We sell teapots, vases, carvings and small potted trees, and customers ask for something that lifts them off the desk so that they are seen better.
We want a small wooden display stand, like a miniature low table in the Chinese manner.

1. Volume: 2,000 a year, made in batches.
2. Size: no more than 220 mm long and 165 mm wide. The top is 80 to 105 mm above the desk.
3. Top: it takes flat bases up to 150 x 105 mm. Any step in the surface under a base is 0.3 mm or less, so that nothing wobbles.
4. Load: a 5 kg object in the middle sinks the top by less than 0.5 mm. A hand leaning on the middle with 200 N breaks nothing.
5. Handling: with 5 kg on the stand and its feet held, a sideways push of 20 N at the top edge breaks no joint. A 50 N knock on any part below the top breaks nothing.
6. It doesn't rock on a flat desk.
7. Mass: 300 g or less, so that the packed stand stays in the small-parcel rate.
8. Rooms: 35 to 70% humidity over the year. Nothing may split, and the joints stay tight.
9. Looks: dark red-brown wood with some figure, polished, and no metal in view. It is seen from all round, so the edge of the top must look alike on all four sides. Scuffed edges must stay dark.
10. Cost: aim for 65 dollars or less, finished, at the maker's door.
11. Maker: a craft woodworking shop with computer-controlled routers. It will make simple jigs and shaped clamping jaws, but this volume won't pay for special cutters or moulds.

# The design

**What the brief means in numbers**

1. The 200 N hand is the main vertical load. If the stand rocks, two legs carry it, at 100 N each.
2. A 20 N push shared by four legs 80 mm high puts 5 x 80 = 400 Nmm into each leg's top joint. A 50 N sideways knock on one foot is worse: 50 x 80 = 4,000 Nmm if that leg stands alone.
3. Humidity of 35 to 70% takes wood from about 7 to 13% moisture. Timber fitted at 8% can gain 5 points.

**A top that can swell without showing it**

4. The wood is rosewood. It is dark right through, so a scuffed edge stays dark, which stained beech would not. I take 850 kg/m3, a stiffness of 12 GPa and a bending strength of about 118 MPa.
5. The top is a mitred frame round a floating panel. The alternative is one solid board. Even cut down to the 105 mm that the largest base needs, it would swell 105 x 0.0011 x 5 = 0.6 mm between legs tied at a fixed spacing, and it would show end grain on two sides. The frame hides end grain in its mitres.
6. The stand is 200 x 148 x 93 mm. The frame's edge slopes away over its outer 14 mm, which leaves 172 x 120 mm flat. A 105 mm base overlaps the 100 mm wide panel, so panel and frame must be flush.
7. The panel is quarter-sawn with its grain lengthwise. It swells 100 x 0.0011 x 5 = 0.55 mm, and the two side seams give 1.0 mm. Quarter-sawn side rails add 2 x 23.5 x 0.0011 x 5 = 0.26 mm inward, 0.81 mm in all. A flat-sawn board moves about twice as much, 1.1 mm, and would jam. The end seams are only 0.2 mm, since wood hardly moves along its grain and each short rail swells in by 0.13 mm.
8. The panel is 7 mm thick. Carried on its ends, it sags 50 x 153³ / (48 x 12,000 x 2,858) = 0.11 mm under 5 kg. At 10 mm it would add 39 g and take the stand to 306 g, over the limit.
9. A tongue 3.4 mm thick and 4 mm long sits in a 3.5 mm groove. On the long sides 3.5 mm is engaged, and 3.0 mm if the panel is pushed to the other side.

**Three joints in one small corner**

10. Each long rail has a hidden tenon at each end, 6.4 x 3.4 mm, that enters a blind mortise in the short rail. A plain glued mitre would rely on sloping end grain and would have nothing to keep the top faces level.
11. Each leg has two tenons at right angles, one into each rail, so the leg also pins the mitre shut. The leg's flat shoulder carries the weight.
12. The leg mortises are 7 mm deep and the mitre mortise starts 6 mm up, so they overlap in height and must be apart in plan. They are, by 1.95 mm along the rail. About 2 mm of wood also remains between each leg mortise and the sloping top.
13. The panel's groove runs out on a 16 mm radius near the ends of the long rails. Cut straight through, it would take 4.5 mm of the tenon's 6.4 mm width. The panel's tongue has 13 mm corners to clear the tenons.

**Slim legs that stay square**

14. The leg is 13 mm square and widens to 15.7 mm under the frame through an 8 mm curve. The tenons reach 15.05 mm in from the corner, so a straight 13 mm leg has no room for them.
15. Low down, the leg steps in at a knee, narrows to a 9.5 mm ankle and curls into a scroll foot, in the Chinese manner. With 100 N at the sole's rounded outer corner, 5.9 mm off the ankle's centre both ways, the ankle sees 2 x 590 / 143 + 1 = about 9 MPa.
16. Four round stretchers tie the knees, so that a knocked foot shares its load with its neighbours. A deep apron under the frame would stiffen only the top of the legs, and would need four more routed pieces where dowel will do.
17. The stretchers' holes meet inside each knee, and their tenons are mitred there. Stopped square at the neighbouring hole, a tenon could be only 5.75 mm long; mitred, it is 8.2 mm on its axis. Holes at different heights would push one down towards the ankle.
18. A 50 N knock in the middle of a long stretcher gives 50 x 168 / 8 = 1,050 Nmm at each end. The 5.4 mm tenon has a section modulus of 15.5 mm3, so it sees 68 MPa.

**Making 2,000 a year with stock cutters**

- Rails: planed strip, routed from below and then crowned from above in shaped jaws. The short rails are mortised first, while the strip is square. Both kinds share one section.
- Panel: sanded to thickness, then rebated and trimmed on a vacuum table. All cuts come from the top.
- Legs: a square blank is tenoned on end, cut to the same outline from two sides, drilled and rounded. Both sides are alike, so one leg serves all four corners.
- Stretchers: 7 and 6 mm dowel with turned, mitred ends. Both have the same tenon.
- Bought in: timber at 8 to 12% moisture, epoxy, filler, stain and varnish. Many rosewoods are in controlled trade, so the timber needs its origin papers.

**Closing the frame before the glue sets**

1. Sort the pieces by colour, dry-fit them and stain the panel's tongues.
2. Wipe the joints with acetone, because the wood is oily.
3. Slide the long rails onto the panel without glue.
4. Glue the corner tenons, and put a 15 mm dab in the middle of each end tongue to keep the panel centred. Push the short rails on from the ends.
5. Glue each short stretcher between two legs, then join the two pairs with the long stretchers. All mitres face inward.
6. While the glue is wet, press the top down onto the four legs. Clamp the stand square on a flat plate.
7. Once cured, sand the joints flush and level the soles on an abrasive sheet. Fill, stain, varnish and buff.

**Check against the brief**

1. Volume: stock cutters, jaws and drilling jigs are enough. The rate is to be tested on a first batch.
2. Size: met, at 200 x 148 x 93 mm.
3. Top: the flat area is met. The surface is drawn flush, and the panel has 0.1 mm of play in its groove; the step is to be tested after sanding.
4. Load: met by calculation. Sag is about 0.11 mm in the panel and 25 x 117³ / (48 x 12,000 x 597) = 0.12 mm in the short rails: 0.23 mm together, or about 0.41 mm with years of creep, against 0.5 mm. Under the hand, the panel sees 200 x 153 / 4 / 817 = 9 MPa, and a long rail taking half the load sees 100 x 169 / 4 / 149 = 28 MPa, counting only a 14 x 8 mm block of its section. The short rail's 4 mm lip under the panel, bent across its grain, sees 100 x 4.5 / (100 x 4² / 6) = 1.7 MPa against about 5.
5. Push: met by calculation. One leg tenon holds 400 / 10 = 40 N on 99 mm2 of glue, or 0.4 MPa.
   Knock: to be tested. The stretcher's tenon has a margin of 1.7, and its glue is estimated at 5.6 MPa against about 10. A knock a third of the way along is about a fifth worse. A foot knocked alone would put 4 MPa on the leg's glue, before the stretchers share it.
6. Rocking: to be tested; the soles are levelled after gluing.
7. Mass: 267 g at 850 kg/m3, before glue and varnish, against 300 g. A rosewood of 950 kg/m3 would give 298 g, so the species must be fixed and a finished stand weighed.
8. Humidity: the panel's room is met, with 0.81 of 1.0 mm used, if panel and rails are quarter-sawn. The mitres and the leg and stretcher joints are to be tested.
9. Looks: met in the layout; the finish is to be judged on samples.
10. Cost: not costed; the maker must price a batch against the 65 dollars. One leg pattern, one rail section, dowel stretchers and no hardware serve it.

Weak spots that stay open: the panel's seam is open, so a wet pot needs a saucer; the buyer must be asked if that will do. The two holes take out much of the knee's middle and rely on glued tenons to fill it; its strength under a knocked foot must be worked out before release. A broken stretcher can't be replaced without taking the stand apart. The mitre mortises are cut 16 mm deep with a 3 mm cutter, which is slow.

design.py (build123d, millimetres) builds the pieces and their assembly, and ends with product, the parts list, where each made piece names the folder of its shop programs. Its other words: bodies: what moves as one, the first standing still; joins: how the copies of a body hold; order: each copy with the way it comes from, and how far; carries: the load of its use; yearly: how many are made in a year; spec: the ratings, loads, sizes and flows of such a product.

FILE: design.py
"""Rosewood display stand: a floating panel in a mitred frame, four scroll-footed legs and four round stretchers."""

from math import sqrt

from build123d import *


LENGTH, WIDTH, HEIGHT = 200, 148, 93
EDGE_R = 2  # on the legs' edges, along the rails and up the mitres
HAUNCH_R = 8  # where a rail's underside curves into a leg

# Frame
RAIL_W, RAIL_H = 23.5, 13
CROWN_W, CROWN_H, BROW_R = 14, 7.5, 4  # the top slopes away to a brow, over an upright band that runs on into the legs
RELIEF = 2  # of a rail's underside between the legs; the joint with the leg lies so much lower
LIP, GROOVE_W, GROOVE_DEPTH = 3.5, 3.5, 4.5  # the panel's groove and the lip above it
GROOVE_END, GROOVE_END_R = 18, 16  # inset and radius of its run-out in a long rail, which spares the tenon

# Joints: the sizes are the mortises', and the insets are from the stand's sides
PLAY = 0.1  # comes off each tenon and the panel's tongue
END_ROOM = 0.5  # beyond each tenon's end, for spare glue
LEAD_IN = 0.4  # chamfer on the tenons and the tongue
MITRE_MORTISE_W, MITRE_MORTISE_FLOOR = 6.5, 7.5  # in a short rail, in line with the groove
TENON_R, TENON_ROOT = 1.5, 2.5  # a long rail's tenon has round edges, and a square root along the mitre
LEG_MORTISE_L, LEG_MORTISE_W, LEG_MORTISE_DEPTH = 5.8, 3.5, 7  # under each end of each rail
LEG_MORTISE_ALONG, LEG_MORTISE_ACROSS = 12.2, 5.7  # insets of its middle, which leave 2 of wood to the mitre and the crown
HOLE_D, HOLE_DEPTH = 5.5, 10  # two meet in each knee, for the stretchers' mitred tenons

# Panel: quarter-sawn, and fitted at 8 to 12% moisture
SEAM_SIDE, SEAM_END = 0.5, 0.2  # it swells only across its grain
TONGUE_L, TONGUE_R = 4, 13  # the tongue's round corners clear the frame's tenons

# Leg: its faces are rows of (inset, height, radius of that turn)
LEG_W, KNEE_W, ANKLE_INSET, ANKLE_Z = 13, 16, 6.5, 13
OUTER_FACE = [(0, 26, 14), (ANKLE_INSET, 14.5, 4.5), (ANKLE_INSET, ANKLE_Z, 0)]  # knee, hollow, ankle
INNER_FACE = [(KNEE_W, ANKLE_Z, 0), (KNEE_W, 27.5, 5), (LEG_W, 32, 10)]  # ankle, knee, shank
FOOT = [  # rows of (height, outer inset, inner inset, corner radius), from the sole over the toe to the ankle
    (0, 4.5, 11.5, 3),
    (3, 2, 14, 4),
    (7, 2, 15.5, 4),
    (10.5, 5, KNEE_W, 2.5),
    (ANKLE_Z, ANKLE_INSET, KNEE_W, EDGE_R),
]

# Stretchers
LONG_D, SHORT_D = 7, 6
STRETCHER_Z, STRETCHER_INSET = 22.5, 7.5
MITRE_ROOM = 0.3  # each tenon's mitre stops so far short of the other's, so that the shoulders close

LEG_H = HEIGHT - RAIL_H
HAUNCH_W = LEG_W + HAUNCH_R - sqrt(HAUNCH_R**2 - (HAUNCH_R - RELIEF) ** 2)
GROOVE_Z, GROOVE_FLOOR = RAIL_H - LIP - GROOVE_W / 2, RAIL_W - GROOVE_DEPTH
TENON_W, TENON_H, TENON_END = MITRE_MORTISE_W - PLAY, GROOVE_W - PLAY, MITRE_MORTISE_FLOOR + END_ROOM
TENON_Y, ROOT_END = RAIL_W - TENON_W / 2, RAIL_W - TENON_W - TENON_ROOT
MITRE_MORTISES = [(MITRE_MORTISE_FLOOR, TENON_Y), (ROOT_END - TENON_R, ROOT_END + TENON_R)]  # (floor, middle) of the mortise and of its mouth
MORTISE_R = TENON_R + PLAY / 2
PANEL_L, PANEL_W = LENGTH - 2 * (RAIL_W + SEAM_END), WIDTH - 2 * (RAIL_W + SEAM_SIDE)
PANEL_H, TONGUE_H = LIP + GROOVE_W, GROOVE_W - PLAY
LONG_SPAN, SHORT_SPAN = LENGTH - 2 * KNEE_W, WIDTH - 2 * KNEE_W
DOWEL_D, DOWEL_L, DOWEL_MITRE = HOLE_D - PLAY, HOLE_DEPTH - END_ROOM, KNEE_W - STRETCHER_INSET - MITRE_ROOM
LEG_TENONS = [Location((LEG_MORTISE_ALONG, LEG_MORTISE_ACROSS)), Location((LEG_MORTISE_ACROSS, LEG_MORTISE_ALONG), 90)]
ON_BASE, ON_EDGE = (Align.CENTER, Align.CENTER, Align.MIN), (Align.CENTER, Align.MIN)


def leg_mortises(length):
    return [(side * (length / 2 - LEG_MORTISE_ALONG), LEG_MORTISE_ACROSS) for side in (-1, 1)]


def frame_outline():
    """The frame's edge from the side: x is the inset and y the height above the legs."""
    brow, crest = (0, RAIL_H - CROWN_H), (CROWN_W, RAIL_H)
    with BuildSketch() as outline:
        with BuildLine():
            Polyline(brow, (0, 0), (LENGTH, 0), (LENGTH, RAIL_H), crest)
            TangentArc(crest, brow, tangent=(-1, 0))
        make_face()
        fillet(outline.vertices().sort_by_distance(brow)[0], BROW_R)
    return outline.sketch


def mitred_rail(length):
    """What all four rails share. z = 0 lies on the legs, y = 0 is the outer face, and y runs inward."""
    with BuildPart() as rail:
        # The crowned edge and its softened corners
        with BuildSketch(Plane.YZ):
            add(frame_outline())
        extrude(amount=-length / 2)
        with BuildSketch(Plane.XZ.shift_origin((-length / 2, 0, 0))):
            add(frame_outline())
        extrude(amount=-2 * RAIL_W, mode=Mode.INTERSECT)
        fillet(rail.edges().filter_by(GeomType.ELLIPSE), EDGE_R)
        mirror(about=Plane.YZ)
        # The arch between the legs
        with BuildSketch(Plane.XZ):
            with Locations((0, RELIEF)):
                RectangleRounded(length - 2 * LEG_W, HEIGHT, HAUNCH_R, align=(Align.CENTER, Align.MAX))
        extrude(amount=-RAIL_W, mode=Mode.SUBTRACT)
        fillet(rail.edges(Select.LAST).filter_by(Axis.X).sort_by_distance((0, 0, RELIEF))[0], EDGE_R)
        # The mitres
        with BuildSketch():
            Trapezoid(length, RAIL_W, 45, align=ON_EDGE)
        extrude(amount=RAIL_H, mode=Mode.INTERSECT)
        # A closed mortise for each leg
        with BuildSketch():
            with Locations(*leg_mortises(length)):
                SlotOverall(LEG_MORTISE_L, LEG_MORTISE_W)
        extrude(amount=LEG_MORTISE_DEPTH, mode=Mode.SUBTRACT)
    return rail.part


def make_long_rail():
    with BuildPart() as rail:
        add(mitred_rail(LENGTH))
        # A hidden tenon stands out of each mitre
        with BuildSketch(Plane.YZ):
            with Locations((TENON_Y, GROOVE_Z)):
                RectangleRounded(TENON_W, TENON_H, TENON_R)
        extrude(amount=LENGTH / 2 - TENON_END, both=True)
        ends = rail.faces().filter_by(Axis.X).sort_by_distance((0, RAIL_W, GROOVE_Z))
        chamfer(ends.edges(), LEAD_IN)
        # Its root
        with BuildSketch(Plane.XY.offset(GROOVE_Z)):
            with Locations((0, ROOT_END)):
                Trapezoid(LENGTH - 2 * (ROOT_END - TENON_ROOT), RAIL_W - ROOT_END, 45, align=ON_EDGE)
                Rectangle(LENGTH - 2 * ROOT_END, RAIL_W, align=ON_EDGE, mode=Mode.INTERSECT)
        extrude(amount=TENON_H / 2, both=True)
        # The panel's groove runs out at the tenons
        with BuildSketch(Plane.XY.offset(GROOVE_Z)):
            with Locations((0, GROOVE_FLOOR)):
                SlotOverall(LENGTH - 2 * GROOVE_END, 2 * GROOVE_END_R, align=ON_EDGE)
        extrude(amount=GROOVE_W / 2, both=True, mode=Mode.SUBTRACT)
    return rail.part


def make_short_rail():
    with BuildPart() as rail:
        add(mitred_rail(WIDTH))
        # A blind mortise in each mitre, closed all round; its mouth is widened for the tenon's root
        for floor, inset in MITRE_MORTISES:
            with BuildSketch(Plane.XZ.offset(-floor)):
                with Locations((0, GROOVE_Z)), GridLocations(WIDTH - 2 * inset, 0, 2, 1):
                    RectangleRounded(MITRE_MORTISE_W, GROOVE_W, MORTISE_R)
            extrude(amount=-RAIL_W, mode=Mode.SUBTRACT)
        # The panel's groove
        with Locations((0, RAIL_W, GROOVE_Z)):
            Box(WIDTH, 2 * GROOVE_DEPTH, GROOVE_W, mode=Mode.SUBTRACT)
    return rail.part


def make_panel():
    with BuildPart() as panel:
        # The tongue is a push fit in the groove
        with BuildSketch():
            RectangleRounded(PANEL_L + 2 * TONGUE_L, PANEL_W + 2 * TONGUE_L, TONGUE_R)
        extrude(amount=TONGUE_H)
        chamfer(panel.edges().group_by(Axis.Z)[-1], LEAD_IN)
        Box(PANEL_L, PANEL_W, PANEL_H, align=ON_BASE)
    return panel.part


def leg_outline():
    """The leg above its ankle, from the side: x is the inset and y the height."""
    rows = [(0, LEG_H, 0), *OUTER_FACE, *INNER_FACE, (LEG_W, LEG_H + RELIEF - HAUNCH_R, 0)]
    with BuildSketch() as outline:
        with BuildLine():
            FilletPolyline([row[:2] for row in rows], radius=[row[2] for row in rows[1:-1]])
            RadiusArc(rows[-1][:2], (HAUNCH_W, LEG_H), HAUNCH_R)
            Line((HAUNCH_W, LEG_H), (0, LEG_H))
        make_face()
    return outline.sketch


def scroll_foot():
    with BuildPart() as foot:
        for height, outer, inner, radius in FOOT:
            with BuildSketch(Plane.XY.offset(height)):
                with Locations((outer, outer)):
                    RectangleRounded(inner - outer, inner - outer, radius, align=Align.MIN)
        loft()
    return foot.part


def make_leg():
    """The origin is on the floor under the outer corner. Both sides are alike, so that one leg serves every corner."""
    with BuildPart() as leg:
        with BuildSketch(Plane.XZ):
            add(leg_outline())
        extrude(amount=-RAIL_W)
        with BuildSketch(Plane.YZ):
            add(leg_outline())
        extrude(amount=RAIL_W, mode=Mode.INTERSECT)
        fillet(leg.edges().filter_by(Plane.XY, reverse=True), EDGE_R)
        add(scroll_foot())
        # Two tenons at right angles, one into each rail, pin the mitre shut
        with BuildSketch(Plane.XY.offset(LEG_H)):
            with Locations(*LEG_TENONS):
                SlotOverall(LEG_MORTISE_L - PLAY, LEG_MORTISE_W - PLAY)
        extrude(amount=LEG_MORTISE_DEPTH - END_ROOM)
        chamfer(leg.edges().group_by(Axis.Z)[-1], LEAD_IN)
        # Blind holes for the stretchers
        with Locations(Plane((KNEE_W, STRETCHER_INSET, STRETCHER_Z), z_dir=(1, 0, 0)), Plane((STRETCHER_INSET, KNEE_W, STRETCHER_Z), z_dir=(0, 1, 0))):
            Hole(HOLE_D / 2, HOLE_DEPTH)
    return leg.part


def stretcher(diameter, span):
    """A rod along z, with a round tenon beyond each shoulder; y runs toward the middle of the stand."""
    with BuildPart() as rod:
        Cylinder(diameter / 2, span)
        Cylinder(DOWEL_D / 2, span + 2 * DOWEL_L)
        ends = rod.edges().filter_by(GeomType.CIRCLE).sort_by(Axis.Z)
        chamfer([ends[0], ends[-1]], LEAD_IN)
        # The tenons are mitred, to meet their neighbours inside the knees
        for side in (-1, 1):
            split(bisect_by=Plane((0, 0, side * (span / 2 + DOWEL_MITRE)), z_dir=(0, 1, side)), keep=Keep.BOTTOM)
    return rod.part


def make_long_stretcher():
    return stretcher(LONG_D, LONG_SPAN)


def make_short_stretcher():
    return stretcher(SHORT_D, SHORT_SPAN)


if __name__ == "__main__":
    long_rail, short_rail, panel, leg = make_long_rail(), make_short_rail(), make_panel(), make_leg()
    long_stretcher, short_stretcher = make_long_stretcher(), make_short_stretcher()
    x, y = LENGTH / 2, WIDTH / 2
    assembly = Compound(children=[
        Location((0, 0, HEIGHT - PANEL_H)) * panel,  # Panel-1
        Location((0, -y, LEG_H)) * long_rail,  # Long rail-1
        Location((0, y, LEG_H), (0, 0, 180)) * long_rail,  # Long rail-2
        Location((-x, 0, LEG_H), (0, 0, -90)) * short_rail,  # Short rail-1
        Location((x, 0, LEG_H), (0, 0, 90)) * short_rail,  # Short rail-2
        Location((-x, -y, 0)) * leg,  # Leg-1
        Location((x, -y, 0), (0, 0, 90)) * leg,  # Leg-2
        Location((x, y, 0), (0, 0, 180)) * leg,  # Leg-3
        Location((-x, y, 0), (0, 0, -90)) * leg,  # Leg-4
        Location((0, STRETCHER_INSET - y, STRETCHER_Z), (0, 90, 0)) * long_stretcher,  # Long stretcher-1
        Location((0, y - STRETCHER_INSET, STRETCHER_Z), (180, 90, 0)) * long_stretcher,  # Long stretcher-2
        Location((STRETCHER_INSET - x, 0, STRETCHER_Z), (90, 0, -90)) * short_stretcher,  # Short stretcher-1
        Location((x - STRETCHER_INSET, 0, STRETCHER_Z), (90, 0, 90)) * short_stretcher,  # Short stretcher-2
    ])

CORNERS = [(1, 1, 1), (2, 1, 2), (3, 2, 2), (4, 2, 1)]  # the leg, the long side and the short side that meet there

product = {
    "name": "Rosewood display stand",
    "yearly": 2000,
    "pieces": {
        name: {"folder": name.lower().replace(" ", "_"), "material": "rosewood", "finish": "rosewood"}
        for name in ("Panel", "Long rail", "Short rail", "Leg", "Long stretcher", "Short stretcher")
    },
    "bodies": {"stand": []},
    "joins": [  # epoxy, on wood that is wiped with acetone
        [first, second, "glue"]
        for n, long, short in CORNERS
        for first, second in (
            (f"Long rail-{long}", f"Short rail-{short}"),
            (f"Leg-{n}", f"Long rail-{long}"),
            (f"Leg-{n}", f"Short rail-{short}"),
            (f"Long stretcher-{long}", f"Leg-{n}"),
            (f"Short stretcher-{short}", f"Leg-{n}"),
        )
    ] + [["Panel-1", f"Short rail-{n}", "glue"] for n in (1, 2)],  # only a dab, 15 long, in the middle of each end tongue: the panel stays centred and swells to both sides
    "order": [
        {"group": "top", "steps": [
            {"put": ["Panel-1"]},
            {"put": ["Long rail-1"], "from": [0, -1, 0], "travel": 20},
            {"put": ["Long rail-2"], "from": [0, 1, 0], "travel": 20},
            {"put": ["Short rail-1"], "from": [-1, 0, 0], "travel": 30},
            {"put": ["Short rail-2"], "from": [1, 0, 0], "travel": 30},
        ]},
        {"group": "right end", "steps": [
            {"put": ["Leg-2"]},
            {"put": ["Short stretcher-2"], "from": [0, 1, 0], "travel": 15},
            {"put": ["Leg-3"], "from": [0, 1, 0], "travel": 15},
        ]},
        {"put": ["Leg-1"]},
        {"put": ["Short stretcher-1"], "from": [0, 1, 0], "travel": 15},
        {"put": ["Leg-4"], "from": [0, 1, 0], "travel": 15},
        {"put": ["Long stretcher-1", "Long stretcher-2"], "from": [1, 0, 0], "travel": 15},
        {"put": ["@right end"], "from": [1, 0, 0], "travel": 15},
        {"put": ["@top"], "from": [0, 0, 1], "travel": 20},  # while all the glue is still wet, so that the legs' tenons find their mortises
        # Once it has cured, the whole stand is sanded flush, filled, stained, varnished and buffed
    ],
    "carries": [{"on": ["Panel-1"], "newtons": 50}],  # a vase or bonsai of 5 kg
    "spec": {
        "size": [LENGTH, WIDTH, HEIGHT],
        "grams": 267,
        "loads": [
            {"on": "Short rail-1", "newtons": 20, "way": [1, 0, 0], "at": [-LENGTH / 2, 0, LEG_H + GROOVE_Z]},  # a push at the top
            {"on": "Panel-1", "newtons": 200, "way": [0, 0, -1], "at": [0, 0, HEIGHT]},  # a hand leans on it
            {"on": "Long stretcher-1", "newtons": 50, "way": [0, 0, -1], "at": [0, STRETCHER_INSET - WIDTH / 2, STRETCHER_Z]},  # a knock
            {"on": "Short stretcher-1", "newtons": 50, "way": [0, 0, -1], "at": [STRETCHER_INSET - LENGTH / 2, 0, STRETCHER_Z]},  # a knock
        ],
    },
}
